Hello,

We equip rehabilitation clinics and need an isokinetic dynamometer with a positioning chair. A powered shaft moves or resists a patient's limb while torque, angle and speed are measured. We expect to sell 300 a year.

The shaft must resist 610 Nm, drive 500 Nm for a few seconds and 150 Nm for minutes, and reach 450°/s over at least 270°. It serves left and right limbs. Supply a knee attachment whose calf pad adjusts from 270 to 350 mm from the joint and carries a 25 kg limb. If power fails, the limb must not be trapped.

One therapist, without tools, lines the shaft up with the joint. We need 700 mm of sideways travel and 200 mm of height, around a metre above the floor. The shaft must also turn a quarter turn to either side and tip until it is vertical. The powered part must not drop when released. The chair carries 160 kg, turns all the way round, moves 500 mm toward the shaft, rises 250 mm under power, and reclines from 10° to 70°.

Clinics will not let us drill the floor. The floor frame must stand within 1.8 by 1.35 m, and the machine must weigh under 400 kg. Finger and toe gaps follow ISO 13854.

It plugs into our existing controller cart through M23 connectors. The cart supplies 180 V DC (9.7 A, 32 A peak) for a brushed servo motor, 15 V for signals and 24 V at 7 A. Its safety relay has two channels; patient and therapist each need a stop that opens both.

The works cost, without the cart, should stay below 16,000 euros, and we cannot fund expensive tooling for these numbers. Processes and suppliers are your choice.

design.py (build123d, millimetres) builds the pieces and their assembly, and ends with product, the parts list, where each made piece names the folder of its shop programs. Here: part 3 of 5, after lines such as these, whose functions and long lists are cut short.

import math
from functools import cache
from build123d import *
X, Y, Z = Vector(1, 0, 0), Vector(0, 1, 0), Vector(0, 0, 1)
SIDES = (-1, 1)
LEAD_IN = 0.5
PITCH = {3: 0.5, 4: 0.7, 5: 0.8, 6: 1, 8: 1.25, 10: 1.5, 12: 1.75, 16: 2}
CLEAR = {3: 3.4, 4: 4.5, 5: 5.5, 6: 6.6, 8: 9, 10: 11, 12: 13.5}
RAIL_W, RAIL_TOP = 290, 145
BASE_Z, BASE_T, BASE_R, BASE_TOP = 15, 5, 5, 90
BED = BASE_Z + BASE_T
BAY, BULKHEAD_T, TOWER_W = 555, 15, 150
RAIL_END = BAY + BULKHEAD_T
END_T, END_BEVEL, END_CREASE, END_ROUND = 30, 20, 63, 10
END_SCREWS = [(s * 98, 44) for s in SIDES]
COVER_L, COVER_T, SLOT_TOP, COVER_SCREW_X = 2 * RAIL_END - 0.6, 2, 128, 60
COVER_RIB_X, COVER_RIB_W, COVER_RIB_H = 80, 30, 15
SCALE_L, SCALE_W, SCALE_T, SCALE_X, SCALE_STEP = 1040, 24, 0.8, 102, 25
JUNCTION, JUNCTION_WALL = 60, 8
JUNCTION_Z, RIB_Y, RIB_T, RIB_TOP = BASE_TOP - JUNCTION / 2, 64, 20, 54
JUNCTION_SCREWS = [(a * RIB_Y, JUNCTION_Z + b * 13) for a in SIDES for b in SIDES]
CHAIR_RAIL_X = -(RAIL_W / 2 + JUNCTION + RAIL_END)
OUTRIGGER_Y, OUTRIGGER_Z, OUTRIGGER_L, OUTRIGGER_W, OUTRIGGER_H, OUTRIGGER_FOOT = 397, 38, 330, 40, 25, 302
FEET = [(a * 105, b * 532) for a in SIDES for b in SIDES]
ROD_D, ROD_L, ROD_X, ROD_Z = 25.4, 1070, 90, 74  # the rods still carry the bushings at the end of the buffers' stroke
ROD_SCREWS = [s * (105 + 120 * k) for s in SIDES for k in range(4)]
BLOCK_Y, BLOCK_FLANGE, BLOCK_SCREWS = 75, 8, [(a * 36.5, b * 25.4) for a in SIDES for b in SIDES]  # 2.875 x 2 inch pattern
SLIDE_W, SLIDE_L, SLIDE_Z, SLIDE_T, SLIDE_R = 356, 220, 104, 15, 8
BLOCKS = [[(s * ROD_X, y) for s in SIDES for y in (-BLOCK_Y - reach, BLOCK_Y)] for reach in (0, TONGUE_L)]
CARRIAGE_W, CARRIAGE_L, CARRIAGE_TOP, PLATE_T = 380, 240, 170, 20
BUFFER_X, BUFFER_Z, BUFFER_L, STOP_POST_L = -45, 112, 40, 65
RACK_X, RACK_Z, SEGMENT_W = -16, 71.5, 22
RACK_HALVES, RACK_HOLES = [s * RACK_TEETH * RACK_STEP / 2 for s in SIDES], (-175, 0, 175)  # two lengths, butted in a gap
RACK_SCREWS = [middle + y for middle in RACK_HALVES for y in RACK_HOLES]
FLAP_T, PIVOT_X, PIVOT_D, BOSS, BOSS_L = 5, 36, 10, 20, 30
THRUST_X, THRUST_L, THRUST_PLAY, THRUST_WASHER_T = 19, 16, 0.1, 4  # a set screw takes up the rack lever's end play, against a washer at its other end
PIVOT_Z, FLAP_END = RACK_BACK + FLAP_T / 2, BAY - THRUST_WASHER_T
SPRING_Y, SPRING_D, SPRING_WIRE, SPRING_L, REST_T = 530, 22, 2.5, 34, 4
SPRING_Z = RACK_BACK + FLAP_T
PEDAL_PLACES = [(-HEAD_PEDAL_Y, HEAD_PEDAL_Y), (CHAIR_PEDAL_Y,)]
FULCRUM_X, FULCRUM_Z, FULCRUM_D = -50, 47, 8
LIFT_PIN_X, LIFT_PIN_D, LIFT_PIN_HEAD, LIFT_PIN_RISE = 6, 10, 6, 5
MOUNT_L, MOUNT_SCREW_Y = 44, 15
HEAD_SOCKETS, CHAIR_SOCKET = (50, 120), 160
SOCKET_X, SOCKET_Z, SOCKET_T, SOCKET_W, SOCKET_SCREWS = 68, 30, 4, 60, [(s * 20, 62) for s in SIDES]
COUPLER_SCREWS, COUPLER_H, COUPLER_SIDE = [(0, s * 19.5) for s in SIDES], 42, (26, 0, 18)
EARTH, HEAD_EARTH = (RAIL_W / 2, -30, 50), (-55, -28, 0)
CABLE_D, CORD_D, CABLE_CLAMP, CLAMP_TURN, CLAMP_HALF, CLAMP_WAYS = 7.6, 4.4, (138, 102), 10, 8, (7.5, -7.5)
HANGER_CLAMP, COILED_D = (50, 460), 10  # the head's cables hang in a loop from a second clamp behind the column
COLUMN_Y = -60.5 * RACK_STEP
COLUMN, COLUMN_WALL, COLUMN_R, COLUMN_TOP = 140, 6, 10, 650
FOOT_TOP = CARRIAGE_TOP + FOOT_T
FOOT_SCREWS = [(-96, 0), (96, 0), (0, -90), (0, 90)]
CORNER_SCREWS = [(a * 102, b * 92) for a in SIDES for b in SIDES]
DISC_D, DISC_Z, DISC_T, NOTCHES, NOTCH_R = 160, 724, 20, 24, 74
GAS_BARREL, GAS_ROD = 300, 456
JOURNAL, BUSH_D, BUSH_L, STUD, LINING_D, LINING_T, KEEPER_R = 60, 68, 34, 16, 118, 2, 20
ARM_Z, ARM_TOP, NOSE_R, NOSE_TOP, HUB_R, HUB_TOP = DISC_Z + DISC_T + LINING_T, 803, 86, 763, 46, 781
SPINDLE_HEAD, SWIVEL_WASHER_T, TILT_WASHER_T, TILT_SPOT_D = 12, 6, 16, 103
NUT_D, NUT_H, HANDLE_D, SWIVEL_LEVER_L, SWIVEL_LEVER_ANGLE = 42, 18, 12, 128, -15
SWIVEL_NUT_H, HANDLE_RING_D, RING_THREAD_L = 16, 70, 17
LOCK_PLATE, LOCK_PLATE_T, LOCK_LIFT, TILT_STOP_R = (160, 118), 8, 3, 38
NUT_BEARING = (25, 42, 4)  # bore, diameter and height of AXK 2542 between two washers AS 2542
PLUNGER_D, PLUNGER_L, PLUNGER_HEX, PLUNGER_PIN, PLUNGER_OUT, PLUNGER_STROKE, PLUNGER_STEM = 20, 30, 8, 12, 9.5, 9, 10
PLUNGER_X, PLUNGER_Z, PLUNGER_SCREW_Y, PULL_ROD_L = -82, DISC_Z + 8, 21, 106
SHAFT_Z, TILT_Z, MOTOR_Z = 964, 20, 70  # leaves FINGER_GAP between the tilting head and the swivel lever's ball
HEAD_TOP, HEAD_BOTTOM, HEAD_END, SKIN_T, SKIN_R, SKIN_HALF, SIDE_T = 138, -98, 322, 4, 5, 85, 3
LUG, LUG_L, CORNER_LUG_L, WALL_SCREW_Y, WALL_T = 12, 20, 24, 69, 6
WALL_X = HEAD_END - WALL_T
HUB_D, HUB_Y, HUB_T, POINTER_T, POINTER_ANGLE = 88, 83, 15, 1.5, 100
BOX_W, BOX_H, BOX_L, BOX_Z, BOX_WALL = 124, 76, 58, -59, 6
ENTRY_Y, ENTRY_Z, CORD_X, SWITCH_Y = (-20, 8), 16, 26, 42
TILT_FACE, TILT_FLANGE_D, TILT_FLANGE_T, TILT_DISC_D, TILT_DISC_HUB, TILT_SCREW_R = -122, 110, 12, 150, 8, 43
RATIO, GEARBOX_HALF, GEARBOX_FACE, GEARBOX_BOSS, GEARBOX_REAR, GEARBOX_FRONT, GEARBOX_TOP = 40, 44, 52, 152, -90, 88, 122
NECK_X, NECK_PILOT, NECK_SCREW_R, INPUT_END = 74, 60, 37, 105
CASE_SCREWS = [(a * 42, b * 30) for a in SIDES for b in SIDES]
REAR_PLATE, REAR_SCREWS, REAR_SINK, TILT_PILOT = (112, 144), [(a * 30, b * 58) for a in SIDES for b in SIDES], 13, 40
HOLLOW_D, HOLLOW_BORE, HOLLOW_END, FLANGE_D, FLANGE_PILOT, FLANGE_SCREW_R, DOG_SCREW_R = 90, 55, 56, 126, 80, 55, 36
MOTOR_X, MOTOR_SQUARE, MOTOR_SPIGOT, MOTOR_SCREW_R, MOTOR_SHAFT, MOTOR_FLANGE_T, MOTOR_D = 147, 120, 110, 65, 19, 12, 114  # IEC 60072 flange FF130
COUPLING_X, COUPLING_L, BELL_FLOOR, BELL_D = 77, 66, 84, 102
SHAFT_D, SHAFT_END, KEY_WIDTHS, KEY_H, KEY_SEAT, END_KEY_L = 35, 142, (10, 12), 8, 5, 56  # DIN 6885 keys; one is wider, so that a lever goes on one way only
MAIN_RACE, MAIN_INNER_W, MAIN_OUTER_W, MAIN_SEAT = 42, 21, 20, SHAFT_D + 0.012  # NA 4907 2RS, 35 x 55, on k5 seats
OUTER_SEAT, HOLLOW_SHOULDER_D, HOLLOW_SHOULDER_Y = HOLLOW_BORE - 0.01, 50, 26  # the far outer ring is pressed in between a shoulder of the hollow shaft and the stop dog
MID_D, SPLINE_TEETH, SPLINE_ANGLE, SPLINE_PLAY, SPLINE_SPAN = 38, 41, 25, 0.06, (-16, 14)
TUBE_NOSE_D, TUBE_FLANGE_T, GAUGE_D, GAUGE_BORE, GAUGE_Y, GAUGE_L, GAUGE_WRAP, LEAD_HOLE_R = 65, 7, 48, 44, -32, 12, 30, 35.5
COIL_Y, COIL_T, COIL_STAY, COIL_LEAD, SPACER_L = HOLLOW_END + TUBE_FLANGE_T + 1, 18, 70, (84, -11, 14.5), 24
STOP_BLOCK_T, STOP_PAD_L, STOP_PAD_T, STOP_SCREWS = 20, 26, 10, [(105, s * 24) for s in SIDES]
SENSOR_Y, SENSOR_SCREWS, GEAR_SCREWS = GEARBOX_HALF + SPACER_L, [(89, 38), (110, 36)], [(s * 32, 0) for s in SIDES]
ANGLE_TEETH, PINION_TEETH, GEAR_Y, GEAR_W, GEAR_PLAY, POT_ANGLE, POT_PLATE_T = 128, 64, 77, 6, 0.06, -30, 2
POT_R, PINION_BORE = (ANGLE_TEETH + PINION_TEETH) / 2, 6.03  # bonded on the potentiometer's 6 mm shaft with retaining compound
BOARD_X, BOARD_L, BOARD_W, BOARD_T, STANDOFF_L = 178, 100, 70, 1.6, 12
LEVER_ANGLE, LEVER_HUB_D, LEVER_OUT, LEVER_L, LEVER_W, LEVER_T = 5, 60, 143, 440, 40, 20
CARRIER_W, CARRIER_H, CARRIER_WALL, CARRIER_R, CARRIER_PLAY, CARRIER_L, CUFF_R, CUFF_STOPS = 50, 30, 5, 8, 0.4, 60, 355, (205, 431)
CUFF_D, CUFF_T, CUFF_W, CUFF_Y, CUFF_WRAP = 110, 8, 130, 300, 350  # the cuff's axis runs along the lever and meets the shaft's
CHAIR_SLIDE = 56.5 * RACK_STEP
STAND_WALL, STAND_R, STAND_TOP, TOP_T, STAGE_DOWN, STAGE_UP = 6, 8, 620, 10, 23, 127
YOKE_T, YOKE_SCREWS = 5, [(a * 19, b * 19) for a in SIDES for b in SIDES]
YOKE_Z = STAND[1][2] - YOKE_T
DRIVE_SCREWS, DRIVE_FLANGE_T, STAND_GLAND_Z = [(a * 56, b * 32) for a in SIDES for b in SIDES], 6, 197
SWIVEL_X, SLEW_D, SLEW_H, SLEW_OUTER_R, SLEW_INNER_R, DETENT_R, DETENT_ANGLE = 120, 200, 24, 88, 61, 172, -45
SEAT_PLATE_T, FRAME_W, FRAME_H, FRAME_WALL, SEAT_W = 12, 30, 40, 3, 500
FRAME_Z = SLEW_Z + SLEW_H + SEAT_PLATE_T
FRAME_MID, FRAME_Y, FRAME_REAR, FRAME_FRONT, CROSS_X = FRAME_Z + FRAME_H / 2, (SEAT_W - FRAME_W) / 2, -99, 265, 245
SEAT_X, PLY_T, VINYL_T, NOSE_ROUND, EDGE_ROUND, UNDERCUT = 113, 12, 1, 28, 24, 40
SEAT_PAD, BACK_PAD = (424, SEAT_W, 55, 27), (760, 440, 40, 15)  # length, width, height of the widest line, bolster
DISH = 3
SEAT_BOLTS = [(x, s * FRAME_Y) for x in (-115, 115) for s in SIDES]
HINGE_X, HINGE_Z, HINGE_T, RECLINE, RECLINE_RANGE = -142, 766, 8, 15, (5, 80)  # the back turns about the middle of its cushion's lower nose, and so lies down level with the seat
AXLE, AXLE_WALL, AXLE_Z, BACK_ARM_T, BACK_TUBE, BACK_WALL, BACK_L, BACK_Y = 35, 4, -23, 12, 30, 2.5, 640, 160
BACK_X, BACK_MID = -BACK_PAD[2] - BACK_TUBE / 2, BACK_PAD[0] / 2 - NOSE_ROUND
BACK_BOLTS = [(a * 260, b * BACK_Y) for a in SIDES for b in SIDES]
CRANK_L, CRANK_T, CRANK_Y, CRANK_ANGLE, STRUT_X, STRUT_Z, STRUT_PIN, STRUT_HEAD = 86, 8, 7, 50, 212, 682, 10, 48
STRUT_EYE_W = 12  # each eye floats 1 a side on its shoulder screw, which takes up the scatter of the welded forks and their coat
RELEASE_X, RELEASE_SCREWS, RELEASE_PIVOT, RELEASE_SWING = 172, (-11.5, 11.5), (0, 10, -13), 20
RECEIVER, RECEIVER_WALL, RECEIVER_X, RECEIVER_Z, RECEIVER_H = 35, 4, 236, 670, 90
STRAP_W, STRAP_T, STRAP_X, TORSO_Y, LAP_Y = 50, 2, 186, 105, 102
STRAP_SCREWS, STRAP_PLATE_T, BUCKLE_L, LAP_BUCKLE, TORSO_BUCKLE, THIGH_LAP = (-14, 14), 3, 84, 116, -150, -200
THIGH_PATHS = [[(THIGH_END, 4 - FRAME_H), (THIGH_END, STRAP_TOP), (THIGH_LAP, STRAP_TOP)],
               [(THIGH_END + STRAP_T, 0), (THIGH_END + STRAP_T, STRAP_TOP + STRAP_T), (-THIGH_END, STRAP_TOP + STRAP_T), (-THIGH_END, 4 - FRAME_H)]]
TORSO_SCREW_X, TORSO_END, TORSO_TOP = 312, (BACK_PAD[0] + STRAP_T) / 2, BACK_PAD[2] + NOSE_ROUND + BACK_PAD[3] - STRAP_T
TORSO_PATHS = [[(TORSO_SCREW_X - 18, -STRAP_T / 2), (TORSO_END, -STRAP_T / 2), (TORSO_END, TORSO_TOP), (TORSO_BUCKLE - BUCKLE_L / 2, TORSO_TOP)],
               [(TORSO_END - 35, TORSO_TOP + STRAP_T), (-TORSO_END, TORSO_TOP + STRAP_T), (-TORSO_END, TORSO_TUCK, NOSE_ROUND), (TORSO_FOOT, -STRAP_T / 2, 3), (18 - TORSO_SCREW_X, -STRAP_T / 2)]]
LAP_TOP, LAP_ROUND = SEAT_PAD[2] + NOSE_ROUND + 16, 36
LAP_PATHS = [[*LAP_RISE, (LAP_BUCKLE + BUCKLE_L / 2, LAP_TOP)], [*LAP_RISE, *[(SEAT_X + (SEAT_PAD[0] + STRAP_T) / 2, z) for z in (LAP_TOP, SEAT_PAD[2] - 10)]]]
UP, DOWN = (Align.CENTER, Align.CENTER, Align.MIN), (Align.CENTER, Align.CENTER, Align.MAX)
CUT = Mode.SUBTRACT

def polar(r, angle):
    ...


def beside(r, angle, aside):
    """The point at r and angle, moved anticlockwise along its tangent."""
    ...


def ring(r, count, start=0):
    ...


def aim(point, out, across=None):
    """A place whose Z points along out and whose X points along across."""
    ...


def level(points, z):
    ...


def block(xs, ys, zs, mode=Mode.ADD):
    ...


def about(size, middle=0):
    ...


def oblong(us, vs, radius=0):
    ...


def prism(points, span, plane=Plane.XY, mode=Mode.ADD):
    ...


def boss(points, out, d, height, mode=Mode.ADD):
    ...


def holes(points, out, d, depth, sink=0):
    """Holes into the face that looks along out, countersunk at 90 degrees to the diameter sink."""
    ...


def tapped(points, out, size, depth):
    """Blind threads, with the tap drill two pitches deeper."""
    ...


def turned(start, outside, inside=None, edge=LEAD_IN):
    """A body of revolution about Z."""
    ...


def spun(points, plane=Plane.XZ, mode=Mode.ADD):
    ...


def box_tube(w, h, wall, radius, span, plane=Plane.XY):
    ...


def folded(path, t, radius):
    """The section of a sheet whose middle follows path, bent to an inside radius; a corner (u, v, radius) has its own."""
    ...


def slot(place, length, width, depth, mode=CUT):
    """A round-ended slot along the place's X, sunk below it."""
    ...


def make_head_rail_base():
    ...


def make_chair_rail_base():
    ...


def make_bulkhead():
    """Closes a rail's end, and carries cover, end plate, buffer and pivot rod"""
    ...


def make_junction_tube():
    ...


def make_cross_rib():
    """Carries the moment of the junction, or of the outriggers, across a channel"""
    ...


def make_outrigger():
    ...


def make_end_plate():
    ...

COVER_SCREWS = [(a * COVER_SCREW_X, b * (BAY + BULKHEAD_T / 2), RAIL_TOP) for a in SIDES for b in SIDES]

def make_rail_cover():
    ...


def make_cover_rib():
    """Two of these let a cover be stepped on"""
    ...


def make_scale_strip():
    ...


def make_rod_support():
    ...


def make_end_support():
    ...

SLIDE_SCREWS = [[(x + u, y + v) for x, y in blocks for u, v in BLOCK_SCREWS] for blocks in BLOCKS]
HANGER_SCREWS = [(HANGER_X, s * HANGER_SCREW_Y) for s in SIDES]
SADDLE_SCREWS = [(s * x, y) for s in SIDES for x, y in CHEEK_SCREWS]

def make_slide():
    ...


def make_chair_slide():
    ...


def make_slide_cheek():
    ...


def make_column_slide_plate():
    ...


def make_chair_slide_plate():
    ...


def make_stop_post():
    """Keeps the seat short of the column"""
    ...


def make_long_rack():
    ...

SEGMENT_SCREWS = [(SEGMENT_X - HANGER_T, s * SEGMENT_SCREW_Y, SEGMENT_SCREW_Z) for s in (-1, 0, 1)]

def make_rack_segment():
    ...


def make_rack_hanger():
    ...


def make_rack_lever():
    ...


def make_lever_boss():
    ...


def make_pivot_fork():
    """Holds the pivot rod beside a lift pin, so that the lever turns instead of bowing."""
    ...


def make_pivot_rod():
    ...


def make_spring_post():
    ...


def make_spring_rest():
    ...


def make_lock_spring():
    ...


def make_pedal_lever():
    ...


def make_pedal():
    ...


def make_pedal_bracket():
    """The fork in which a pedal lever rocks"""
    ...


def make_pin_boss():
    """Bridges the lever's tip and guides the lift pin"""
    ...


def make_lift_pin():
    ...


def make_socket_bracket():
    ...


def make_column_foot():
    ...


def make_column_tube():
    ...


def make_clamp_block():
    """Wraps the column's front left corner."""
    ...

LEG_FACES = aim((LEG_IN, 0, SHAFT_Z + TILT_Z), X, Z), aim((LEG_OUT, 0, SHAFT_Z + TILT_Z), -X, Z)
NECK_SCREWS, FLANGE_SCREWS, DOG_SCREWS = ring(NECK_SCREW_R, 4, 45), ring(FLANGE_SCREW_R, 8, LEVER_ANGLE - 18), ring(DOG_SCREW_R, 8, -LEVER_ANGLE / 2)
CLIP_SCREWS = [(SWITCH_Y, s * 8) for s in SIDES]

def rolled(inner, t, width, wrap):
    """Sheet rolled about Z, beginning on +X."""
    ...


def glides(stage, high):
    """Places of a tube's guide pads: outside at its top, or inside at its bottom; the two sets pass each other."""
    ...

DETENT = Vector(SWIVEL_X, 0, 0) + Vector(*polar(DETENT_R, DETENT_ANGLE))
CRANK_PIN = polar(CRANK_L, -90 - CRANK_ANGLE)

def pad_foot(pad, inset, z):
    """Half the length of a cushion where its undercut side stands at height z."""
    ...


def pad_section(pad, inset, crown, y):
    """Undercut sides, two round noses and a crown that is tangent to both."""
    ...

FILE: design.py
@cache
def cushion(pad, inset):
    """Dished between two side bolsters."""
    half, bolster = pad[1] / 2 - inset, pad[1] / 2 - 45
    crowns = [(bolster * k / 6, DISH + (pad[3] - DISH) * f) for k, f in zip(range(-6, 7), (1, 0.8, 0.4, 0.12, 0.02, 0, 0, 0, 0.02, 0.12, 0.4, 0.8, 1))]
    with BuildPart() as p:
        for s in SIDES:
            extrude(pad_section(pad, inset, pad[3], s * bolster), half - bolster, dir=s * Y)
        fillet([e for e in p.edges() if abs(e.center().Y) > half - 0.01 and e.center().Z > inset + 0.1], EDGE_ROUND - inset)
        loft([pad_section(pad, inset, crown, y) for y, crown in crowns])
    return p.part


def pad_board(pad, bolts):
    prism(oblong(about(2 * pad_foot(pad, VINYL_T, VINYL_T) - 1), about(pad[1] - 2 * VINYL_T - 1), 38), (0, PLY_T))
    holes(level(bolts, PLY_T), Z, 7.5, PLY_T)
    holes(level(bolts, PLY_T), Z, 20, 1.5)


def pad_foam(pad):
    add(cushion(pad, VINYL_T))
    split(bisect_by=Plane.XY.offset(VINYL_T + PLY_T))


def pad_panel(pad, keep):
    """Vinyl above or below the seam on the widest line."""
    add(cushion(pad, 0))
    split(bisect_by=Plane.XY.offset(pad[2]), keep=keep)
    add(cushion(pad, VINYL_T), mode=CUT)


def make_seat_board():
    with BuildPart() as p:
        pad_board(SEAT_PAD, SEAT_BOLTS)
    return p.part


def make_seat_foam():
    with BuildPart() as p:
        pad_foam(SEAT_PAD)
    return p.part


def make_seat_cover():
    with BuildPart() as p:
        pad_panel(SEAT_PAD, Keep.TOP)
    return p.part


def make_seat_underside():
    with BuildPart() as p:
        pad_panel(SEAT_PAD, Keep.BOTTOM)
        holes(level(SEAT_BOLTS, 0), -Z, 8, VINYL_T)
    return p.part


TORSO_ANCHORS = [(a * TORSO_SCREW_X, b * TORSO_Y) for b in SIDES for a in SIDES]
TORSO_BOLTS = [(x, y + v) for x, y in TORSO_ANCHORS for v in STRAP_SCREWS]


def make_back_board():
    with BuildPart() as p:
        pad_board(BACK_PAD, BACK_BOLTS + TORSO_BOLTS)
    return p.part


def make_back_foam():
    with BuildPart() as p:
        pad_foam(BACK_PAD)
    return p.part


def make_back_cover():
    with BuildPart() as p:
        pad_panel(BACK_PAD, Keep.TOP)
    return p.part


def make_back_underside():
    with BuildPart() as p:
        pad_panel(BACK_PAD, Keep.BOTTOM)
        holes(level(BACK_BOLTS + TORSO_BOLTS, 0), -Z, 8, VINYL_T)
    return p.part


def thigh_half(path, side):
    prism(folded(path, STRAP_T, EDGE_ROUND), about(STRAP_W), Plane.YZ)
    holes([(x, side * SEAT_W, -FRAME_H / 2) for x in STRAP_SCREWS], side * Y, CLEAR[6], SEAT_W)


def make_thigh_hook_strap():
    with BuildPart() as p:
        thigh_half(THIGH_PATHS[0], 1)
    return p.part


def make_thigh_strap():
    with BuildPart() as p:
        thigh_half(THIGH_PATHS[1], -1)
    return p.part


def lap_half(path):
    prism(folded(path, STRAP_T, LAP_ROUND), about(STRAP_W), Plane.XZ)
    holes([(FRAME_REAR, y, -FRAME_H / 2) for y in STRAP_SCREWS], X, CLEAR[6], STRAP_T)


def make_pelvic_buckle_strap():
    with BuildPart() as p:
        lap_half(LAP_PATHS[0])
    return p.part


def make_pelvic_strap():
    with BuildPart() as p:
        lap_half(LAP_PATHS[1])
    return p.part


def torso_half(path, end):
    prism(folded(path, STRAP_T, EDGE_ROUND), about(STRAP_W), Plane.XZ)
    holes([(end * TORSO_SCREW_X, y, 0) for y in STRAP_SCREWS], Z, CLEAR[6], STRAP_T)


def make_torso_buckle_strap():
    with BuildPart() as p:
        torso_half(TORSO_PATHS[0], 1)
    return p.part


def make_torso_strap():
    with BuildPart() as p:
        torso_half(TORSO_PATHS[1], -1)
    return p.part


def make_strap_plate():
    """Clamps a strap's end over its whole width"""
    with BuildPart() as p:
        prism(oblong(about(STRAP_W + 2), about(22), 5), (0, STRAP_PLATE_T))
        holes([(x, 0, 0) for x in STRAP_SCREWS], -Z, CLEAR[6], STRAP_PLATE_T)
    return p.part


# ---- Standard parts


def hex_socket(z, across, depth):
    prism(ring(across / math.sqrt(3), 6), (z - depth, z), mode=CUT)


def shank(d, length):
    tip = min(0.12 * d, 0.6)
    return [(0, -length), (d / 2 - tip, -length), (d / 2, tip - length)]


@cache
def cap_screw(d, length):
    head = {3: 5.5, 4: 7, 5: 8.5, 6: 10, 8: 13, 10: 16, 12: 18}[d] / 2
    with BuildPart() as p:
        spun(shank(d, length) + [(d / 2, 0), (head, 0), (head, 0.9 * d), (head - 0.1 * d, d), (0, d)])
        hex_socket(d, 0.8 * d, 0.55 * d)
    return p.part


@cache
def button_screw(d, length):
    head = {3: 5.7, 4: 7.6, 5: 9.5, 6: 10.5, 8: 14, 10: 17.5}[d] / 2
    with BuildPart() as p:
        spun(shank(d, length) + [(d / 2, 0), (head, 0), (head, 0.08 * d), (0.7 * head, 0.55 * d, 0.5 * d), (0, 0.55 * d)])
        hex_socket(0.55 * d, 0.55 * d, 0.35 * d)
    return p.part


@cache
def sunk_screw(d, length):
    with BuildPart() as p:
        spun(shank(d, length) + [(d / 2, -0.62 * d), (1.12 * d, 0), (0, 0)])
        hex_socket(0, 0.62 * d, 0.44 * d)
    return p.part


@cache
def stud(d, length, socket=False):
    with BuildPart() as p:
        spun(shank(d, length) + [(d / 2, 0), (0, 0)])
        if socket:
            hex_socket(0, d / 2, 3.9)
    return p.part


def hexagon(across, span):
    prism(ring(across / math.sqrt(3), 6), span)


@cache
def nut(d, across, height):
    with BuildPart() as p:
        hexagon(across, (0, height))
        holes([(0, 0, height)], Z, d, height)
    return p.part


def round_part(start, outside, inside=None, edge=LEAD_IN):
    with BuildPart() as p:
        turned(start, outside, inside, edge)
    return p.part


def washer(bore, d, t):
    return round_part(0, [(d, t)], [(bore, t)], 0)


def open_ring(bore, d, t):
    """A retaining ring as it lies in its groove."""
    with BuildPart() as p:
        rolled(bore / 2, (d - bore) / 2, t, 345)
    return p.part


def dowel(d, length):
    return round_part(0, [(d, length)], edge=0.1 * d)


def shoulder_screw(d, length, thread, thread_l, head):
    """ISO 7379; the shoulder ends on z = 0."""
    with BuildPart() as p:
        turned(-thread_l, [(thread, 0), (d - 0.03, length), (head, length + 0.7 * d)], edge=0.3)
        hex_socket(length + 0.7 * d, d / 2, 4)
    return p.part


def key(width, height, length, seat):
    with BuildPart() as p:
        slot(Pos(0, 0, height - seat), length, width, height, Mode.ADD)
    return p.part


def ball_knob(d, thread, depth):
    """DIN 319; the rod ends on z = 0."""
    with BuildPart() as p:
        with Locations((0, 0, math.sqrt(d * d / 4 - (0.75 * thread) ** 2) - depth)):
            Sphere(d / 2)
        split(bisect_by=Plane.XY.offset(-depth))
        holes([(0, 0, 0)], Z, thread, depth)
    return p.part


def clamp_handle(thread, length, hub, reach, point):
    """Adjustable clamping lever; the screw's 90 degree point ends on z = 0, in a flat of that diameter."""
    with BuildPart() as p:
        cone = (thread - point) / 2
        spun([(0, 0), (point / 2, 0), (thread / 2, cone), (thread / 2, length), (0, length)])
        turned(length, [(hub - 4, length + hub / 3), (hub, length + 1.4 * hub)], edge=1)
        with Locations(Pos(0, 0, length + 0.8 * hub) * Rot(0, 70, 0)):
            Cone(0.4 * hub, 0.26 * hub, reach, align=UP)
        fillet(p.edges().sort_by(Axis.X)[-1], 0.2 * hub)
    return p.part


def hand_knob(thread, length, d, height):
    with BuildPart() as p:
        turned(-length, [(thread, 0), (d, height)], edge=0.8)
        holes(level(ring(d / 2 + 2.5, 9), height), Z, 9, height)
    return p.part


def gland(d, across, height, bore):
    with BuildPart() as p:
        turned(-8, [(d, 3.5), (0.95 * d, 5.5), (1.11 * across, height - 5), (0.95 * across, height)], edge=0.4)
        hexagon(across, (0, 3.5))
        holes([(0, 0, height)], Z, bore, height + 8)
        holes([(0, 0, -8)], -Z, bore + 2.2, 16)
    return p.part


def panel_socket(d, across, height):
    with BuildPart() as p:
        turned(-8, [(d, height)], edge=0.4)
        hexagon(across, (0, 3.5))
    return p.part


PLUG_L, PLUG_R, PLUG_BOOT = 28, 26, 30
PLUG_TAIL = (PLUG_R + PLUG_BOOT, 0, PLUG_L + PLUG_R)


def head_plug():
    """Coupling nut, elbow and boot; the cable leaves along +X."""
    with BuildPart() as p:
        turned(3.5, [(21, 22), (17, PLUG_L)])
        revolve(Face(Wire.make_circle(7.5, Plane.XY.offset(PLUG_L))), Axis((PLUG_R, 0, PLUG_L), Y), 90)
        with Locations(aim((PLUG_R, 0, PLUG_TAIL[2]), X)):
            Cone(7.2, 5, PLUG_BOOT, align=UP)
        holes([(0, 0, 0)], -Z, 16, 16.5)
    return p.part


def clamp_half():
    with BuildPart() as p:
        prism(oblong(about(30), about(16), 2), (0, CLAMP_HALF))
        holes([(x, 8, 0) for x in CLAMP_WAYS], Y, CABLE_D, 16)
        holes([(0, 0, 0)], -Z, CLEAR[5], CLAMP_HALF)
    return p.part


def tube_plug(w, h, wall):
    with BuildPart() as p:
        prism(oblong(about(w), about(h), wall), (0, 2))
        box_tube(w - 2 * wall + 0.06, h - 2 * wall + 0.06, 1.5, 1, (-10, 0))
    return p.part

def rivet_nut():
    """As set, with its bulge behind the wall; its small head lies flush."""
    return round_part(-13, [(9, -FRAME_WALL - 1.5), (12, -FRAME_WALL), (9, 0)], [(6, 0)], edge=0)


def tie_mount():
    with BuildPart() as p:
        block(about(13), about(13), (0, 1))
        block(about(7), about(5), (0, 3.5))
        block(about(3), about(5), (1, 2.5), CUT)
    return p.part


def needle_rings():
    """Inner ring, and outer ring with needles and seals, about their middle."""
    return [round_part(-w / 2, [(d, w / 2)], [(bore, w / 2)], 0.3) for bore, d, w in ((SHAFT_D, MAIN_RACE, MAIN_INNER_W), (MAIN_RACE + 0.02, HOLLOW_BORE, MAIN_OUTER_W))]


def guide_rod():
    with BuildPart() as p:
        boss([(0, -ROD_L / 2, 0)], Y, ROD_D, ROD_L)
        tapped([(0, y, -ROD_D / 2) for y in ROD_SCREWS], -Z, 6, 11)
    return p.part


# The gearbox's tapped holes: places, the way that their face looks, size and depth
GEARBOX_THREADS = [([(GEARBOX_REAR, y, TILT_Z + z) for y, z in REAR_SCREWS], -X, 12, 25), ([(NECK_X, y, MOTOR_Z + z) for y, z in NECK_SCREWS], X, 8, 18),
                   (level(CASE_SCREWS, HEAD_BOTTOM + SKIN_T), -Z, 6, 15), ([(x, GEARBOX_FACE, z) for z, x in STOP_SCREWS], Y, 12, 25), ([(COIL_STAY, -GEARBOX_FACE, 0)], -Y, 5, 12),
                   ([(x, GEARBOX_HALF, z) for x, z in (beside(u, POT_ANGLE, -v) for u, v in SENSOR_SCREWS)], Y, 5, 12)]
HOLLOW_THREADS = [(level(FLANGE_SCREWS, -HOLLOW_END), -Z, 8, 16), (level(DOG_SCREWS, HOLLOW_END), Z, 8, 18)]


def gearbox_parts():
    under = HEAD_BOTTOM + SKIN_T
    hollow, pinion = [(FLANGE_D, 16 - HOLLOW_END), (HOLLOW_D, -20), (114, 20), (HOLLOW_D, HOLLOW_END)], [(24, 46), (34, 60), (24, COUPLING_X - 0.5), (MOTOR_SHAFT, INPUT_END)]
    with BuildPart() as housing:
        prism([(GEARBOX_REAR, under, 10), (GEARBOX_FRONT, under, 10), (GEARBOX_FRONT, 4, 6), (NECK_X, 18), (NECK_X, GEARBOX_TOP), (GEARBOX_REAR, GEARBOX_TOP, 24)], about(2 * GEARBOX_HALF), Plane.XZ)
        boss([(0, -GEARBOX_FACE, 0)], Y, GEARBOX_BOSS, 2 * GEARBOX_FACE)
        prism(oblong(about(78), (0, GEARBOX_TOP), 4), about(2 * GEARBOX_FACE), Plane.XZ)
        boss([(NECK_X, 0, MOTOR_Z)], X, NECK_PILOT, 2.5)
        for place, start, steps in ((aim((0, 0, 0), Y), -HOLLOW_END, hollow), (aim((0, 0, MOTOR_Z), X), -10, pinion)):
            for d, end in steps:
                with Locations(place * Pos(0, 0, (start + end) / 2)):
                    Cylinder(d / 2 + 0.05, end - start + 0.1, mode=CUT)
                start = end
        for points, out, size, depth in GEARBOX_THREADS:
            holes(points, out, size, depth)
    with BuildPart() as output:
        turned(-HOLLOW_END, hollow, [(FLANGE_PILOT, 14 - HOLLOW_END), (HOLLOW_BORE, HOLLOW_SHOULDER_Y), (HOLLOW_SHOULDER_D, HOLLOW_END - MAIN_OUTER_W), (OUTER_SEAT, HOLLOW_END)])
        for points, out, size, depth in HOLLOW_THREADS:
            holes(points, out, size, depth)
    return housing.part, output.part, round_part(-10, pinion)


def pillow_block():
    top = SLIDE_Z - ROD_Z
    with BuildPart() as p:
        block(about(82), about(67), (top - BLOCK_FLANGE, top))
        prism([(-26, top), (-26, -14, 8), (26, -14, 8), (26, top)], about(67), Plane.XZ)
        holes([(0, 40, 0)], Y, ROD_D + 0.04, 80)
        prism([(0, 0), (-14, -15), (14, -15)], about(80), Plane.XZ, CUT)
        holes(level(BLOCK_SCREWS, top), Z, CLEAR[5], BLOCK_FLANGE)
    return p.part


def coupler():
    """Angled through-connector: the machine's cable plugs in on top, the controller's at the side."""
    with BuildPart() as p:
        prism(oblong(about(30), about(48), 4), (0, 3))
        turned(0, [(28, COUPLER_H)])
        boss([(0, 0, COUPLER_SIDE[2])], X, 24, COUPLER_SIDE[0])
        holes(level(COUPLER_SCREWS, 3), Z, CLEAR[4], 3)
    return p.part


def gas_barrel():
    with BuildPart() as p:
        turned(-GAS_BARREL, [(28, 0), (8, 10)])
        holes([(0, 0, -GAS_BARREL)], -Z, 10.1, GAS_BARREL - 15)
    return p.part


def plunger_parts():
    back = -PLUNGER_L - PLUNGER_HEX
    with BuildPart() as body:
        turned(-PLUNGER_L, [(PLUNGER_D, 0)])
        hexagon(22, (back, -PLUNGER_L))
        spun([(0, back), (3.05, back), (3.05, -16 - PLUNGER_STROKE), (7.35, -16 - PLUNGER_STROKE), (7.35, -10), (PLUNGER_PIN / 2, -10), (PLUNGER_PIN / 2, 0), (0, 0)], mode=CUT)
    return body.part, round_part(back - PLUNGER_STEM, [(6, -16), (14.5, -10), (PLUNGER_PIN - 0.05, PLUNGER_OUT)])


TERMINAL_X, TERMINAL_Z = 70, -72


def motor_parts():
    """Brushed servo motor with a tachometer on its tail; the flange face is z = 0."""
    with BuildPart() as stator:
        turned(-3.5, [(MOTOR_SPIGOT, 0), (148, MOTOR_FLANGE_T), (MOTOR_D, 235), (76, 280)])
        block(about(MOTOR_SQUARE), about(MOTOR_SQUARE), (-10, 300), Mode.INTERSECT)
        block(about(60), (TERMINAL_Z - 12, -45), (24, TERMINAL_X))
        holes(level(ring(MOTOR_SCREW_R, 4, 45), MOTOR_FLANGE_T), Z, CLEAR[8], MOTOR_FLANGE_T)
        spun([(0, -4), (12.53, -4), (12.53, 29.95), (33, 29.95), (33, 205.05), (8.53, 205.05), (8.53, 272), (0, 272)], mode=CUT)
    return stator.part, round_part(-40, [(MOTOR_SHAFT, -3.8), (25, 30), (64, 205), (17, 270)])


def strain_gauge():
    with BuildPart() as p:
        rolled(GAUGE_D / 2, 0.3, GAUGE_L, GAUGE_WRAP)
    return p.part


COIL_EAR = about(3, GEARBOX_FACE + SPACER_L - COIL_Y + 1.5)


def cassette_parts():
    """A flat cable coiled between hub and case; the case's arm keeps it from turning and leads the cable out. Its back is z = 0."""
    with BuildPart() as case:
        turned(0, [(94, COIL_T)], [(84, 3), (78.2, 5.1), (86.2, 12.9), (78.2, COIL_T)], edge=0)
        block((43.5, COIL_LEAD[0]), about(10, COIL_LEAD[1]), about(7, COIL_LEAD[2]))
        block((44, COIL_STAY + 8), about(14), COIL_EAR)
        holes([(COIL_STAY, 0, COIL_T)], Z, CLEAR[5], COIL_T)
    return case.part, round_part(3, [(78, 5.2), (86, 12.8), (78, COIL_T)], [(TUBE_NOSE_D + 0.08, COIL_T)], edge=0.3)


POT_L, POT_BUSH = 20, 8


def pot_parts():
    """The mounting face is z = 0."""
    with BuildPart() as body:
        turned(-POT_L, [(22, 0), (10, POT_BUSH)], edge=0.3)
        spun([(0, -12.1), (7.1, -12.1), (7.1, -3.9), (3.03, -3.9), (3.03, POT_BUSH), (0, POT_BUSH)], mode=CUT)
    return body.part, round_part(-12, [(14, -4), (6, GEAR_Y + GEAR_W - SENSOR_Y)], edge=0.3)


CONTACT_L = 36


def stop_button_parts():
    with BuildPart() as bezel:
        spun([(0, -14), (11, -14), (11, 0), (15, 0), (15, 10), (10, 12), (0, 12)])
    with BuildPart() as mushroom:
        spun([(0, 12), (10, 12), (10, 21), (20, 23), (20, 33, 5), (0, 36)])
    with BuildPart() as contact:
        block(about(30), about(28), (-SKIN_T - CONTACT_L, -SKIN_T))
        holes([(0, 0, 0)], Z, 22, 16)
    return bezel.part, contact.part, mushroom.part


SWITCH_OUT, SWITCH_TAIL = 17, -38


def switch_clip():
    with BuildPart() as p:
        block(about(16), about(24), (0, 2))
        block(about(10), about(8), (0, 5))
        boss([(0, -4, SWITCH_OUT)], Y, 25, 8)
        boss([(0, -4, SWITCH_OUT)], Y, 22, 8, CUT)
        block(about(16), about(8), (SWITCH_OUT, 40), CUT)
        holes([(0, y, 2) for _, y in CLIP_SCREWS], Z, CLEAR[3], 2)
    return p.part


def lift_drive_parts():
    """Gearmotor with a two-stage spindle, each stage in its own guard tube."""
    with BuildPart() as base:
        prism(oblong(about(128), about(80), 6), (FOOT_TOP, FOOT_TOP + DRIVE_FLANGE_T))
        prism(oblong(about(72), (-82, 36), 12), (FOOT_TOP, FOOT_TOP + 50))
        boss([(0, -54, FOOT_TOP)], Z, 52, 170)
        boss([(0, 0, FOOT_TOP)], Z, 48, 320)
        boss([(0, 0, FOOT_TOP + 50)], Z, 40.1, 320, CUT)
        holes(level(DRIVE_SCREWS, FOOT_TOP), -Z, CLEAR[6], DRIVE_FLANGE_T)
    with BuildPart() as sleeve:
        turned(275, [(40, YOKE_Z - 8), (70, YOKE_Z)], [(30.1, YOKE_Z)])
        holes(level(YOKE_SCREWS, YOKE_Z), Z, 5, 8)
    with BuildPart() as ram:
        turned(330, [(30, STAND_TOP)])
        holes([(0, 0, STAND_TOP)], Z, 10, 24)
    return base.part, sleeve.part, ram.part


def slewing_rings():
    race = [(74, 3), (74, 9), (77, 12), (74, 15), (74, SLEW_H - 3)]
    with BuildPart() as outer:
        spun([(SLEW_D / 2, SLEW_H - 3), (SLEW_D / 2, 0), (74.05, 0), *[(r + 0.05, z) for r, z in race[1:]]])
        for d, depth in ((CLEAR[8], SLEW_H), (14, 9)):
            holes(level(ring(SLEW_OUTER_R, 6), SLEW_H - 3), Z, d, depth)
    with BuildPart() as inner:
        spun([(48, SLEW_H), (48, 3), *race[:-1], (74, SLEW_H)])
        holes(level(ring(SLEW_INNER_R, 6, 30), SLEW_H), Z, 8, SLEW_H)
    return outer.part, inner.part


def strut_length(recline):
    x, z = polar(CRANK_L, recline - 90 - CRANK_ANGLE)
    return math.dist((HINGE_X + x, HINGE_Z + z), (STRUT_X, STRUT_Z))


def strut_parts():
    """Barrel and rod of a locking gas strut, each from its eye; the piston has 1 mm to spare at each of the backrest's stops."""
    def eye():
        boss([(0, -STRUT_EYE_W / 2, 0)], Y, 20, STRUT_EYE_W)
        holes([(0, STRUT_EYE_W / 2, 0)], Y, STRUT_PIN, STRUT_EYE_W)

    barrel_l, rod_l, piston = 175, 272, 12
    far, near = (strut_length(a) - rod_l - s for s, a in zip(SIDES, RECLINE_RANGE))
    with BuildPart() as barrel:
        turned(7, [(10, 26), (28, barrel_l)])
        spun([(0, near), (9.05, near), (9.05, far + piston), (5.05, far + piston), (5.05, barrel_l), (0, barrel_l)], mode=CUT)
        eye()
    with BuildPart() as rod:
        turned(7, [(10, STRUT_HEAD - 11), (18, STRUT_HEAD + 11), (10, rod_l - piston), (18, rod_l)])
        boss([(0, 0, STRUT_HEAD)], Y, 9, 18)  # socket of the Bowden cable
        eye()
    return barrel.part, rod.part


def release_parts():
    """Housing and paddle of the struts' Bowden release; it hangs under z = 0, and both cables leave toward -Y."""
    _, y, z = RELEASE_PIVOT
    with BuildPart() as housing:
        prism(oblong(about(32), about(24), 3), (-4, 0))
        prism(oblong((-14, y + 10), (z - 9, -1), 3), about(14), Plane.YZ)
        block(about(8.2), (0, y + 10), (z - 9, z + 6), CUT)
        boss([(-6.1, y, z)], X, 5.1, 12.2, CUT)
        holes([(x, 0, 0) for x in RELEASE_SCREWS], Z, CLEAR[4], 4)
    with BuildPart() as paddle:
        prism(oblong((y - 6, 50), about(8, z), 3), about(8), Plane.YZ)
        prism(oblong(about(28), (40, 85), 8), about(8, z))
        boss([(-6, y, z)], X, 5, 12)
    return housing.part, paddle.part


def buckle():
    """The lower webbing is sewn to it; its cam grips the upper, which runs through along X."""
    with BuildPart() as p:
        prism(oblong(about(BUCKLE_L), about(58), 4), (-STRAP_T - 1.5, 8))
        chamfer(p.edges().group_by(Axis.Z)[-1], 2)
        prism(oblong(about(44), about(32), 4), (6.5, 8), mode=CUT)
        block(about(BUCKLE_L), about(STRAP_W + 1), about(2 * STRAP_T), CUT)
    return p.part


# ---- Frames of the links

RAILS = [Location(), Pos(CHAIR_RAIL_X, 0, 0) * Rot(0, 0, 90)]
SLIDES = [RAILS[0] * Pos(0, COLUMN_Y, 0), RAILS[1] * Pos(0, CHAIR_SLIDE, 0)]
PEDALS = [rail * Pos(0, y, 0) for rail, ys in zip(RAILS, PEDAL_PLACES) for y in ys]
ENDS = [rail * Pos(0, RAIL_END, 0) for rail in (Rot(0, 0, 180), *RAILS)]
SOCKETS = [Pos(RAIL_W / 2, y, 0) for y in HEAD_SOCKETS] + [RAILS[1] * Pos(RAIL_W / 2, CHAIR_SOCKET, 0)]
OUTRIGGERS = [RAILS[1] * Pos(0, OUTRIGGER_Y, 0) * Rot(0, 0, a) * Pos(RAIL_W / 2, 0, 0) for a in (0, 180)]
MAST = SLIDES[0]
HEAD = MAST * Pos(0, 0, SHAFT_Z)
FLANKS = [HEAD * aim((0, 0, 0), s * Y) for s in SIDES]
OUTPUT = HEAD * Rot(0, -LEVER_ANGLE, 0) * aim((0, 0, 0), Y, -Z)
SHAFT_ENDS = [OUTPUT * Rot(0, 180, 0), OUTPUT]
MOTOR = HEAD * aim((0, 0, MOTOR_Z), X)
TILT = HEAD * aim((TILT_FACE, 0, TILT_Z), -X)
TILT_DISC = TILT * Pos(0, 0, TILT_FLANGE_T)
TILT_LOCK, TILT_WASHER = (MAST * face for face in LEG_FACES)
TILT_OPEN = 360 * LOCK_LIFT / PITCH[STUD]
WALL = HEAD * aim((WALL_X, 0, 0), X)
CABLE_BOX = WALL * Pos(0, BOX_Z, WALL_T)
CAP = WALL * Pos(0, MOTOR_Z, WALL_T)
SENSOR = FLANKS[1] * Rot(0, 0, -POT_ANGLE) * Pos(0, 0, SENSOR_Y)
POT = SENSOR * Pos(POT_R, 0, 0)
PINION_PHASE = 180 / PINION_TEETH - (90 - LEVER_ANGLE + POT_ANGLE) * ANGLE_TEETH / PINION_TEETH
BOARD = HEAD * Pos(BOARD_X, 0, HEAD_BOTTOM + STANDOFF_L)
COIL = FLANKS[0] * Pos(0, 0, COIL_Y)
GAUGES = [OUTPUT * Rot(0, 0, a) for a in (90, 270)]  # opposite half bridges, fed the opposite way round: torque adds up, side force and bending cancel
STOP = HEAD * aim((0, GEARBOX_FACE, 0), Y, Z)
LINING = MAST * Pos(0, 0, DISC_Z + DISC_T)
SWIVEL_NUT = MAST * Pos(0, 0, HUB_TOP + SWIVEL_WASHER_T) * Rot(0, 0, SWIVEL_LEVER_ANGLE)
HANDLE_RING = SWIVEL_NUT * Pos(0, 0, 0.5)
SWIVEL_LEVER = HANDLE_RING * aim((SPLINE_TEETH / 2 + 1, 0, SWIVEL_NUT_H / 2), X, Z)
TILT_NUT = TILT_WASHER * Pos(0, 0, TILT_WASHER_T + NUT_BEARING[2])
TILT_LEVER = TILT_NUT * aim((STUD / 2 + 1, 0, NUT_H / 2), X, Z)
CUFF = OUTPUT * Pos(CUFF_R, 0, 0)
CALF = CUFF * aim((0, 0, CUFF_Y), X, -Z)
BANDS = [CALF, CALF * Rot(0, 180, 0)]
CHAIR = Pos(SLIDES[1].position)
SEAT = CHAIR * Pos(SWIVEL_X, 0, 0)
SEAT_TOP = SEAT * Pos(SEAT_X, 0, FRAME_Z + FRAME_H)
BACK = SEAT * Pos(HINGE_X, 0, HINGE_Z) * Rot(0, -RECLINE, 0)
BACK_FACE = BACK * aim((-BACK_PAD[2], 0, BACK_MID), X, Z)
PLUNGERS = [MAST * aim((PLUNGER_X, 0, PLUNGER_Z), X), CHAIR * Pos(DETENT + Z * (STAND_TOP + PLUNGER_L))]
STEM_END = aim((0, 0, -PLUNGER_L - PLUNGER_HEX - PLUNGER_STEM), -Z)
RECEIVERS = [SEAT * Pos(RECEIVER_X, 0, 0) * Rot(0, 0, a) * Pos(0, (SEAT_W + RECEIVER) / 2, 0) for a in (180, 0)]
STRUT_EYES = [(SEAT * Pos(STRUT_X, 0, STRUT_Z)).position, (BACK * Pos(CRANK_PIN[0], 0, CRANK_PIN[1])).position]
STRUT_WAY = (STRUT_EYES[1] - STRUT_EYES[0]).normalized()
STRUT_SIDES = [Y * (s * BACK_Y) for s in SIDES]
STRUT_RODS = [aim(STRUT_EYES[1] + side, -STRUT_WAY, STRUT_WAY.cross(side).normalized()) for side in STRUT_SIDES]
STRUT_NUTS = [aim(eye + Y * (s * (BACK_Y + CRANK_Y + CRANK_T)), s * Y) for eye in STRUT_EYES for s in SIDES]
FORKS = [side + Y * y for side in STRUT_SIDES for y in (-CRANK_Y - CRANK_T, CRANK_Y)]
RELEASE = SEAT * Pos(RELEASE_X, FRAME_Y, FRAME_Z)
CARRIAGES, RACKS = ("column", "chair carriage"), ("column rack", "chair rack")
TREADLES, PINS = ("near pedal", "far pedal", "chair pedal"), ("near pin", "far pin", "chair pin")
BARRELS, RODS = ("near strut barrel", "far strut barrel"), ("near strut rod", "far strut rod")

COPIES = {}  # name of each copy: its body and place


def put(name, shape, bodies, places):
    """Copies of a piece, shared evenly among one or several bodies."""
    places = places if isinstance(places, list) else [places]
    bodies = [bodies] if isinstance(bodies, str) else bodies
    for k, place in enumerate(places):
        COPIES[f"{name}-{k + 1}"] = bodies[k * len(bodies) // len(places)], place
    return [place * shape for place in places]


def on(frames, points, out=Z):
    """The same points, or places, in each of several frames."""
    frames = frames if isinstance(frames, list) else [frames]
    return [f * (p if isinstance(p, Location) else aim(p, out)) for f in frames for p in points]


def at(frame, *point):
    return [round(v, 3) for v in (frame * Pos(*point or (0, 0, 0))).position]


def way(frame, direction=Z):
    return [round(v, 6) for v in (frame * Pos(direction)).position - frame.position]


def every(name, first=1, last=999):
    return [name] if name in COPIES else [c for c in COPIES if c.rpartition("-")[0] == name and first <= int(c.rpartition("-")[2]) <= last]


def fit(copies, side=None, travel=60):
    """Assembly steps: from the given side, or along each copy's own axis (side 1 or -1)."""
    copies = copies if isinstance(copies, list) else [copies] if copies[0] == "@" else every(copies)
    if side is None:
        return [{"put": copies}]
    sides = {}
    for c in copies:
        sides.setdefault(tuple(side if isinstance(side, Vector) else way(COPIES[c][1], Z * side)), []).append(c)
    return [{"put": group, "from": list(s), "travel": travel} for s, group in sides.items()]


def spread(circlip):
    """The step of a ring that is opened with pliers and let into its groove."""
    return [{"put": [circlip], "in_place": "opened"}]


def group(name, *steps):
    return [{"group": name, "steps": [s for some in steps for s in some]}]


def thread(d, a, b, male=False, pitch=None):
    a, b = (p if isinstance(p, tuple) else (0, 0, p) for p in (a, b))
    return {"male": male, "d": d, "pitch": pitch or PITCH[d], "from": list(a), "to": list(b)}


def threads(rows):
    return [thread(size, tuple(p), tuple(Vector(p) - out * depth)) for points, out, size, depth in rows for p in points]


def bought(name, finish, grams, *threads, **more):
    return {"bought": name, "finish": finish, "grams": grams, **({"threads": list(threads)} if threads else {}), **more}


IVORY, GREY_VINYL = "#d9d6c3 paint", "#3a4146 leather"
STEEL, STRONG, SHAFTING, ALLOY, LIGHT, LIGHT_SHEET = "mild steel S235", "structural steel S355", "steel C45", "alloy steel 42CrMo4", "aluminium 6061-T6", "aluminium 5052-H32"
MADE = {name: (material, finish) for material, finish, names in [
    (STEEL, IVORY, "Head rail base, Chair rail base, Bulkhead, Pedal, Socket bracket, Clamp block, Plunger block, Plunger boss, Stand yoke, Stand prow, Strut lug, Receiver, Receiver boss"),
    (STRONG, IVORY, "Junction tube, Cross rib, Rail cover, Cover rib, Column foot, Column tube, Handle ring, Stand foot, Seat rail, Seat cross tube, Seat beam, "
                    "Outrigger, Pedal lever, Inner stand tube, Middle stand tube, Outer stand tube, Stand top, Seat plate, Back axle, Back arm, Back rail, Back crank"),
    (STEEL, "blackened steel", "Rack hanger, Pedal bracket, Pin boss, Pivot fork"),
    (STEEL, "black paint", "Rack lever, Lever boss, Strap plate"),
    (STEEL, "zinc steel", "Spring post, Spring rest, Sensor plate, Nut bar"),
    (STRONG, "black paint", "Hinge plate"),
    (STRONG, "chrome", "Lift post, Swivel disc, Swivel washer, Tilt disc, Pull rod, Lever hub, Lever root, Lever offset, Lever bar, Cuff carrier, Carrier boss, Cuff bar, Cuff shell, Cuff plate"),
    (STRONG, "steel", "Stop dog, Stop block"),
    (STRONG, "blackened steel", "Lock plate, Tilt collar"),
    (SHAFTING, "blackened steel", "Long rack, Rack segment, Lift pin, Clamp nut, Tilt nut, Gear spacer"),
    (SHAFTING, "steel", "Pivot rod"),
    (ALLOY, "blackened steel", "Swivel spindle, Tilt shaft, Tilt lever"),
    (ALLOY, "chrome", "Swivel lever"),
    (ALLOY, IVORY, "Tilt washer"),
    (ALLOY, "steel", "Torque tube"),
    (ALLOY, "nickel", "Output shaft"),
    ("spring steel", "steel", "Lock spring"),
    ("aluminium A356", IVORY, "Bracket"),  # the foundry treats it to T6
    (LIGHT, IVORY, "End plate, Slide cheek, Column slide plate, Chair slide plate, Cover lug, Corner lug, End wall, Cable box"),
    (LIGHT, "black anodised aluminium", "Rod support, End support, Slide, Chair slide, Stop post"),
    (LIGHT, "aluminium", "Gearbox mount, Motor adapter, Angle gear, Dial, Dial hub, Cap ring"),
    (LIGHT_SHEET, IVORY, "Hood, Pan"),
    ("aluminium 3003-H14", IVORY, "Motor cap"),
    (LIGHT_SHEET, "dark grey paint", "Pointer"),
    ("phosphor bronze", "bronze", "Column pad, Pivot bush"),
    ("brass C360", "brass", "Angle pinion"),
    ("acetal (POM)", "white plastic", "Post pad, Guide pad"),
    ("phenolic laminate", "#3b2a1e plastic", "Friction washer"),
    ("PET", "#e6e4d6 plastic", "Scale strip"),
    ("ABS V0", "#d9d6c3 plastic", "Near cover, Far cover"),
    ("rubber NBR", "black rubber", "Stop pad"),
    ("FR4", "green", "Amplifier board"),
    ("plywood", "plywood", "Seat board, Back board"),
    ("foam", "#d8c890 foam", "Seat foam, Back foam"),
    ("foam", "black foam", "Cuff"),
    ("leather", GREY_VINYL, "Seat cover, Seat underside, Back cover, Back underside"),
    ("fabric", "#24282b fabric", "Thigh strap, Thigh hook strap, Pelvic strap, Pelvic buckle strap, Torso strap, Torso buckle strap, Cuff strap, Cuff hook strap"),
] for name in names.split(", ")}


if __name__ == "__main__":
    plunger, motor, cassette, pot, stop_button = plunger_parts(), motor_parts(), cassette_parts(), pot_parts(), stop_button_parts()
    gearbox, main_rings, lift_drive, slewing, release = gearbox_parts(), needle_rings(), lift_drive_parts(), slewing_rings(), release_parts()
    strut_halves, tee_nut = strut_parts(), round_part(-10.5, [(7.5, -1.5), (19, 0)], [(6, 0)], edge=0)
    dials = [flank * Pos(0, 0, SKIN_HALF + SIDE_T) * Rot(0, 0, a) for flank, a in zip(FLANKS, (0, 60))]
    rod_halves = on(RAILS, [Pos(s * ROD_X, 0, 0) * Rot(0, 0, a) for s in SIDES for a in (0, 180)])
    pointers = on(SHAFT_ENDS, [Pos(0, 0, HUB_Y + HUB_T) * Rot(0, 0, POINTER_ANGLE)])
    entries, stop_socket = [CABLE_BOX * aim((y, ENTRY_Z, BOX_L), Z, -Y) for y in ENTRY_Y], CABLE_BOX * aim((0, -BOX_H / 2, CORD_X), -Y)
    cable_clamps = [MAST * Pos(*CABLE_CLAMP, CARRIAGE_TOP + CLAMP_HALF) * Rot(0, 0, -CLAMP_TURN), MAST * aim((COLUMN / 2 + CLAMP_HALF, *HANGER_CLAMP), X, Z)]
    pad_seats, stages = on(CHAIR, glides(0, True) + glides(1, True) + glides(1, False) + glides(2, False)), ("chair carriage", "stand middle", "stand middle", "stand top")
    patient_switch = CABLE_BOX * aim((SWITCH_Y, 0, BOX_L + SWITCH_OUT), Y)
    strap_ends = [*[SEAT * aim((STRAP_X, s * (SEAT_W / 2 + STRAP_T), FRAME_MID), s * Y) for s in SIDES], *on(SEAT, [(FRAME_REAR - STRAP_T, s * LAP_Y, FRAME_MID) for s in SIDES], -X),
                  *[BACK_FACE * aim(p, -Z, Y) for p in level(TORSO_ANCHORS, -STRAP_T)]]
    lap_belt = on(SEAT, [(0, s * LAP_Y, FRAME_Z + FRAME_H) for s in SIDES])

    assembly = Compound(children=[
        # Floor rails
        *put("Head rail base", make_head_rail_base(), "base", RAILS[0]),  # Head rail base
        *put("Chair rail base", make_chair_rail_base(), "base", RAILS[1]),  # Chair rail base
        *put("Bulkhead", make_bulkhead(), "base", on(RAILS, [(0, s * (BAY + BULKHEAD_T / 2), 0) for s in SIDES])),  # Bulkhead
        *put("Junction tube", make_junction_tube(), "base", Pos(-(RAIL_W + JUNCTION) / 2, 0, JUNCTION_Z)),  # Junction tube
        *put("Cross rib", make_cross_rib(), "base", on(RAILS[0], [(0, s * RIB_Y, 0) for s in SIDES]) + on(RAILS[1], [(0, OUTRIGGER_Y, 0)])),  # Cross rib
        *put("Junction screw", cap_screw(10, 30), "base", [aim((-JUNCTION_WALL - RAIL_W / 2, y, z), -X) for y, z in JUNCTION_SCREWS]),  # Junction screw
        *put("Outrigger", make_outrigger(), "base", on(OUTRIGGERS, [(0, 0, OUTRIGGER_Z)])),  # Outrigger
        *put("Levelling foot", round_part(0, [(50, 9), (20, 13), (12, 45)], edge=1), "base", on(RAILS[0], level(FEET, 0)) + on(OUTRIGGERS, [(OUTRIGGER_FOOT, 0, 0)])),  # Levelling foot
        *put("Foot nut", nut(12, 18, 10.8), "base", on(RAILS[0], level(FEET, BED)) + on(OUTRIGGERS, [(OUTRIGGER_FOOT, 0, OUTRIGGER_Z - OUTRIGGER_H / 2)], -Z)),  # Foot nut
        *put("End plate", make_end_plate(), "base", ENDS),  # End plate
        *put("End screw", cap_screw(10, 30), "base", on(ENDS, [(x, END_T - 12, z) for x, z in END_SCREWS], Y)),  # End screw
        *put("Rail cover", make_rail_cover(), "base", RAILS),  # Rail cover
        *put("Cover rib", make_cover_rib(), "base", on(RAILS, [(s * COVER_RIB_X, 0, RAIL_TOP - COVER_T - COVER_RIB_H / 2) for s in SIDES])),  # Cover rib
        *put("Rail cover screw", button_screw(5, 12), "base", on(RAILS, COVER_SCREWS)),  # Rail cover screw
        *put("Scale strip", make_scale_strip(), "base", [Pos(-SCALE_X, 0, RAIL_TOP)] + on(RAILS[1], [(s * SCALE_X, 0, RAIL_TOP) for s in SIDES])),  # Scale strip
        *put("Rod support", make_rod_support(), "base", rod_halves),  # Rod support
        *put("End support", make_end_support(), "base", rod_halves),  # End support
        *put("Guide rod", guide_rod(), "base", on(RAILS, [(s * ROD_X, 0, ROD_Z) for s in SIDES])),  # Guide rod
        *put("Rod screw", cap_screw(6, 55), "base", on(RAILS, [(s * ROD_X, y, BASE_Z) for s in SIDES for y in ROD_SCREWS], -Z)),  # Rod screw
        *put("Stop post", make_stop_post(), "base", RAILS[1] * aim((BUFFER_X, -BAY, BUFFER_Z), Y)),  # Stop post
        *put("Stop post stud", stud(8, 30), "base", RAILS[1] * aim((BUFFER_X, 15 - BAY, BUFFER_Z), Y)),  # Stop post stud
        *put("Buffer", round_part(-14, [(8, 0), (30, BUFFER_L)]), "base", [rail * aim((BUFFER_X, y, BUFFER_Z), s * Y) for rail, post in zip(RAILS, (0, STOP_POST_L)) for s, y in ((1, post - BAY), (-1, BAY))]),  # Buffer
        *put("Socket bracket", make_socket_bracket(), "base", SOCKETS),  # Socket bracket
        *put("Socket bracket screw", button_screw(5, 10), "base", on(SOCKETS, [(SOCKET_T, y, z) for y, z in SOCKET_SCREWS], X)),  # Socket bracket screw
        *put("Base connector", coupler(), "base", on(SOCKETS, [(SOCKET_X, 0, SOCKET_Z)])),  # Base connector
        *put("Earth washer", washer(5.3, 10, 0.6), "base", aim(EARTH, X)),  # Earth washer
        *put("Earth screw", button_screw(5, 10), "base", aim(EARTH, X) * Pos(0, 0, 0.6)),  # Earth screw
        *put("Connector screw", cap_screw(4, 8), "base", on(SOCKETS, [(SOCKET_X + x, y, SOCKET_Z + 3) for x, y in COUPLER_SCREWS])),  # Connector screw

        # Rack locks and pedals
        *put("Pivot rod", make_pivot_rod(), "base", on(RAILS, [(PIVOT_X, 0, PIVOT_Z)], Y)),  # Pivot rod
        *put("Thrust screw", stud(10, THRUST_L, True), "base", on(RAILS, [(THRUST_X, FLAP_END + THRUST_PLAY + THRUST_L, PIVOT_Z)], Y)),  # Thrust screw
        *put("Thrust washer", washer(10.5, 28, THRUST_WASHER_T), "base", on(RAILS, [(PIVOT_X, -BAY, PIVOT_Z)], Y)),  # Thrust washer
        *put("Rack lever", make_rack_lever(), RACKS, RAILS),  # Rack lever
        *put("Lever boss", make_lever_boss(), RACKS[:1] * 4 + RACKS[1:] * 3, [rail * Pos(PIVOT_X, y, PIVOT_Z) for rail, ys in zip(RAILS, PEDAL_PLACES) for y in (*about(2 * FLAP_END - BOSS_L), *ys)]),  # Lever boss
        *put("Pivot fork", make_pivot_fork(), "base", on(PEDALS, [(PIVOT_X, 0, 0)])),  # Pivot fork
        *put("Long rack", make_long_rack(), RACKS, on(RAILS, [(0, y, 0) for y in RACK_HALVES])),  # Long rack

        *put("Rack screw", sunk_screw(5, 10), RACKS, on(RAILS, [(RACK_X, y, SPRING_Z) for y in RACK_SCREWS])),  # Rack screw
        *put("Spring post", make_spring_post(), "base", on(RAILS, [(0, s * SPRING_Y, 0) for s in SIDES])),  # Spring post
        *put("Lock spring", make_lock_spring(), "base", on(RAILS, [(0, s * SPRING_Y, SPRING_Z) for s in SIDES])),  # Lock spring
        *put("Spring rest", make_spring_rest(), "base", on(RAILS, [(0, s * SPRING_Y, SPRING_Z + SPRING_L) for s in SIDES])),  # Spring rest
        *put("Spring post screw", cap_screw(6, 16), "base", on(RAILS, [(0, s * SPRING_Y, BASE_Z) for s in SIDES], -Z)),  # Spring post screw
        *put("Spring screw", cap_screw(6, 16), "base", on(RAILS, [(0, s * SPRING_Y, SPRING_Z + SPRING_L + REST_T) for s in SIDES])),  # Spring screw
        *put("Pedal lever", make_pedal_lever(), TREADLES, PEDALS),  # Pedal lever
        *put("Pedal", make_pedal(), TREADLES, PEDALS),  # Pedal
        *put("Pedal bracket", make_pedal_bracket(), "base", on(PEDALS, [(FULCRUM_X, 0, 0)])),  # Pedal bracket
        *put("Pedal pin", dowel(FULCRUM_D, 40), "base", on(PEDALS, [(FULCRUM_X, -20, FULCRUM_Z)], Y)),  # Pedal pin
        *put("Pin boss", make_pin_boss(), "base", on(PEDALS, [(LIFT_PIN_X, 0, 0)])),  # Pin boss
        *put("Lift pin", make_lift_pin(), PINS, on(PEDALS, [(LIFT_PIN_X, 0, 0)])),  # Lift pin
        *put("Mount screw", cap_screw(6, 16), "base", on(PEDALS, [(x, s * MOUNT_SCREW_Y, BASE_Z) for x in (FULCRUM_X, LIFT_PIN_X, PIVOT_X) for s in SIDES], -Z)),  # Mount screw

        # Carriages
        *put("Pillow block", pillow_block(), CARRIAGES, [frame * Pos(x, y, ROD_Z) for frame, blocks in zip(SLIDES, BLOCKS) for x, y in blocks]),  # Pillow block
        *put("Slide", make_slide(), "column", SLIDES[0]),  # Slide
        *put("Chair slide", make_chair_slide(), "chair carriage", SLIDES[1]),  # Chair slide
        *put("Block screw", cap_screw(5, 20), CARRIAGES, [frame * aim(p, -Z) for frame, screws in zip(SLIDES, SLIDE_SCREWS) for p in level(screws, SLIDE_Z - BLOCK_FLANGE)]),  # Block screw
        *put("Rack hanger", make_rack_hanger(), CARRIAGES, SLIDES),  # Rack hanger
        *put("Hanger screw", cap_screw(6, 25), CARRIAGES, on(SLIDES, level(HANGER_SCREWS, SLIDE_Z + SLIDE_T))),  # Hanger screw
        *put("Rack segment", make_rack_segment(), CARRIAGES, SLIDES),  # Rack segment
        *put("Segment screw", cap_screw(5, 25), CARRIAGES, on(SLIDES, SEGMENT_SCREWS, -X)),  # Segment screw
        *put("Slide cheek", make_slide_cheek(), CARRIAGES, on(SLIDES, [Rot(0, 0, 0), Rot(0, 0, 180)])),  # Slide cheek
        *put("Cheek screw", cap_screw(6, 55), CARRIAGES, on(SLIDES, level(SADDLE_SCREWS, SLIDE_Z), -Z)),  # Cheek screw
        *put("Column slide plate", make_column_slide_plate(), "column", SLIDES[0]),  # Column slide plate
        *put("Chair slide plate", make_chair_slide_plate(), "chair carriage", SLIDES[1]),  # Chair slide plate

        # Column and lift
        *put("Column foot", make_column_foot(), "column", MAST),  # Column foot
        *put("Column screw", sunk_screw(12, 30), "column", on(MAST, level(FOOT_SCREWS, FOOT_TOP))),  # Column screw
        *put("Corner screw", button_screw(10, 30), "column", on(MAST, level(CORNER_SCREWS, FOOT_TOP))),  # Corner screw
        *put("Column tube", make_column_tube(), "column", MAST),  # Column tube
        *put("Clamp block", make_clamp_block(), "column", MAST),  # Clamp block
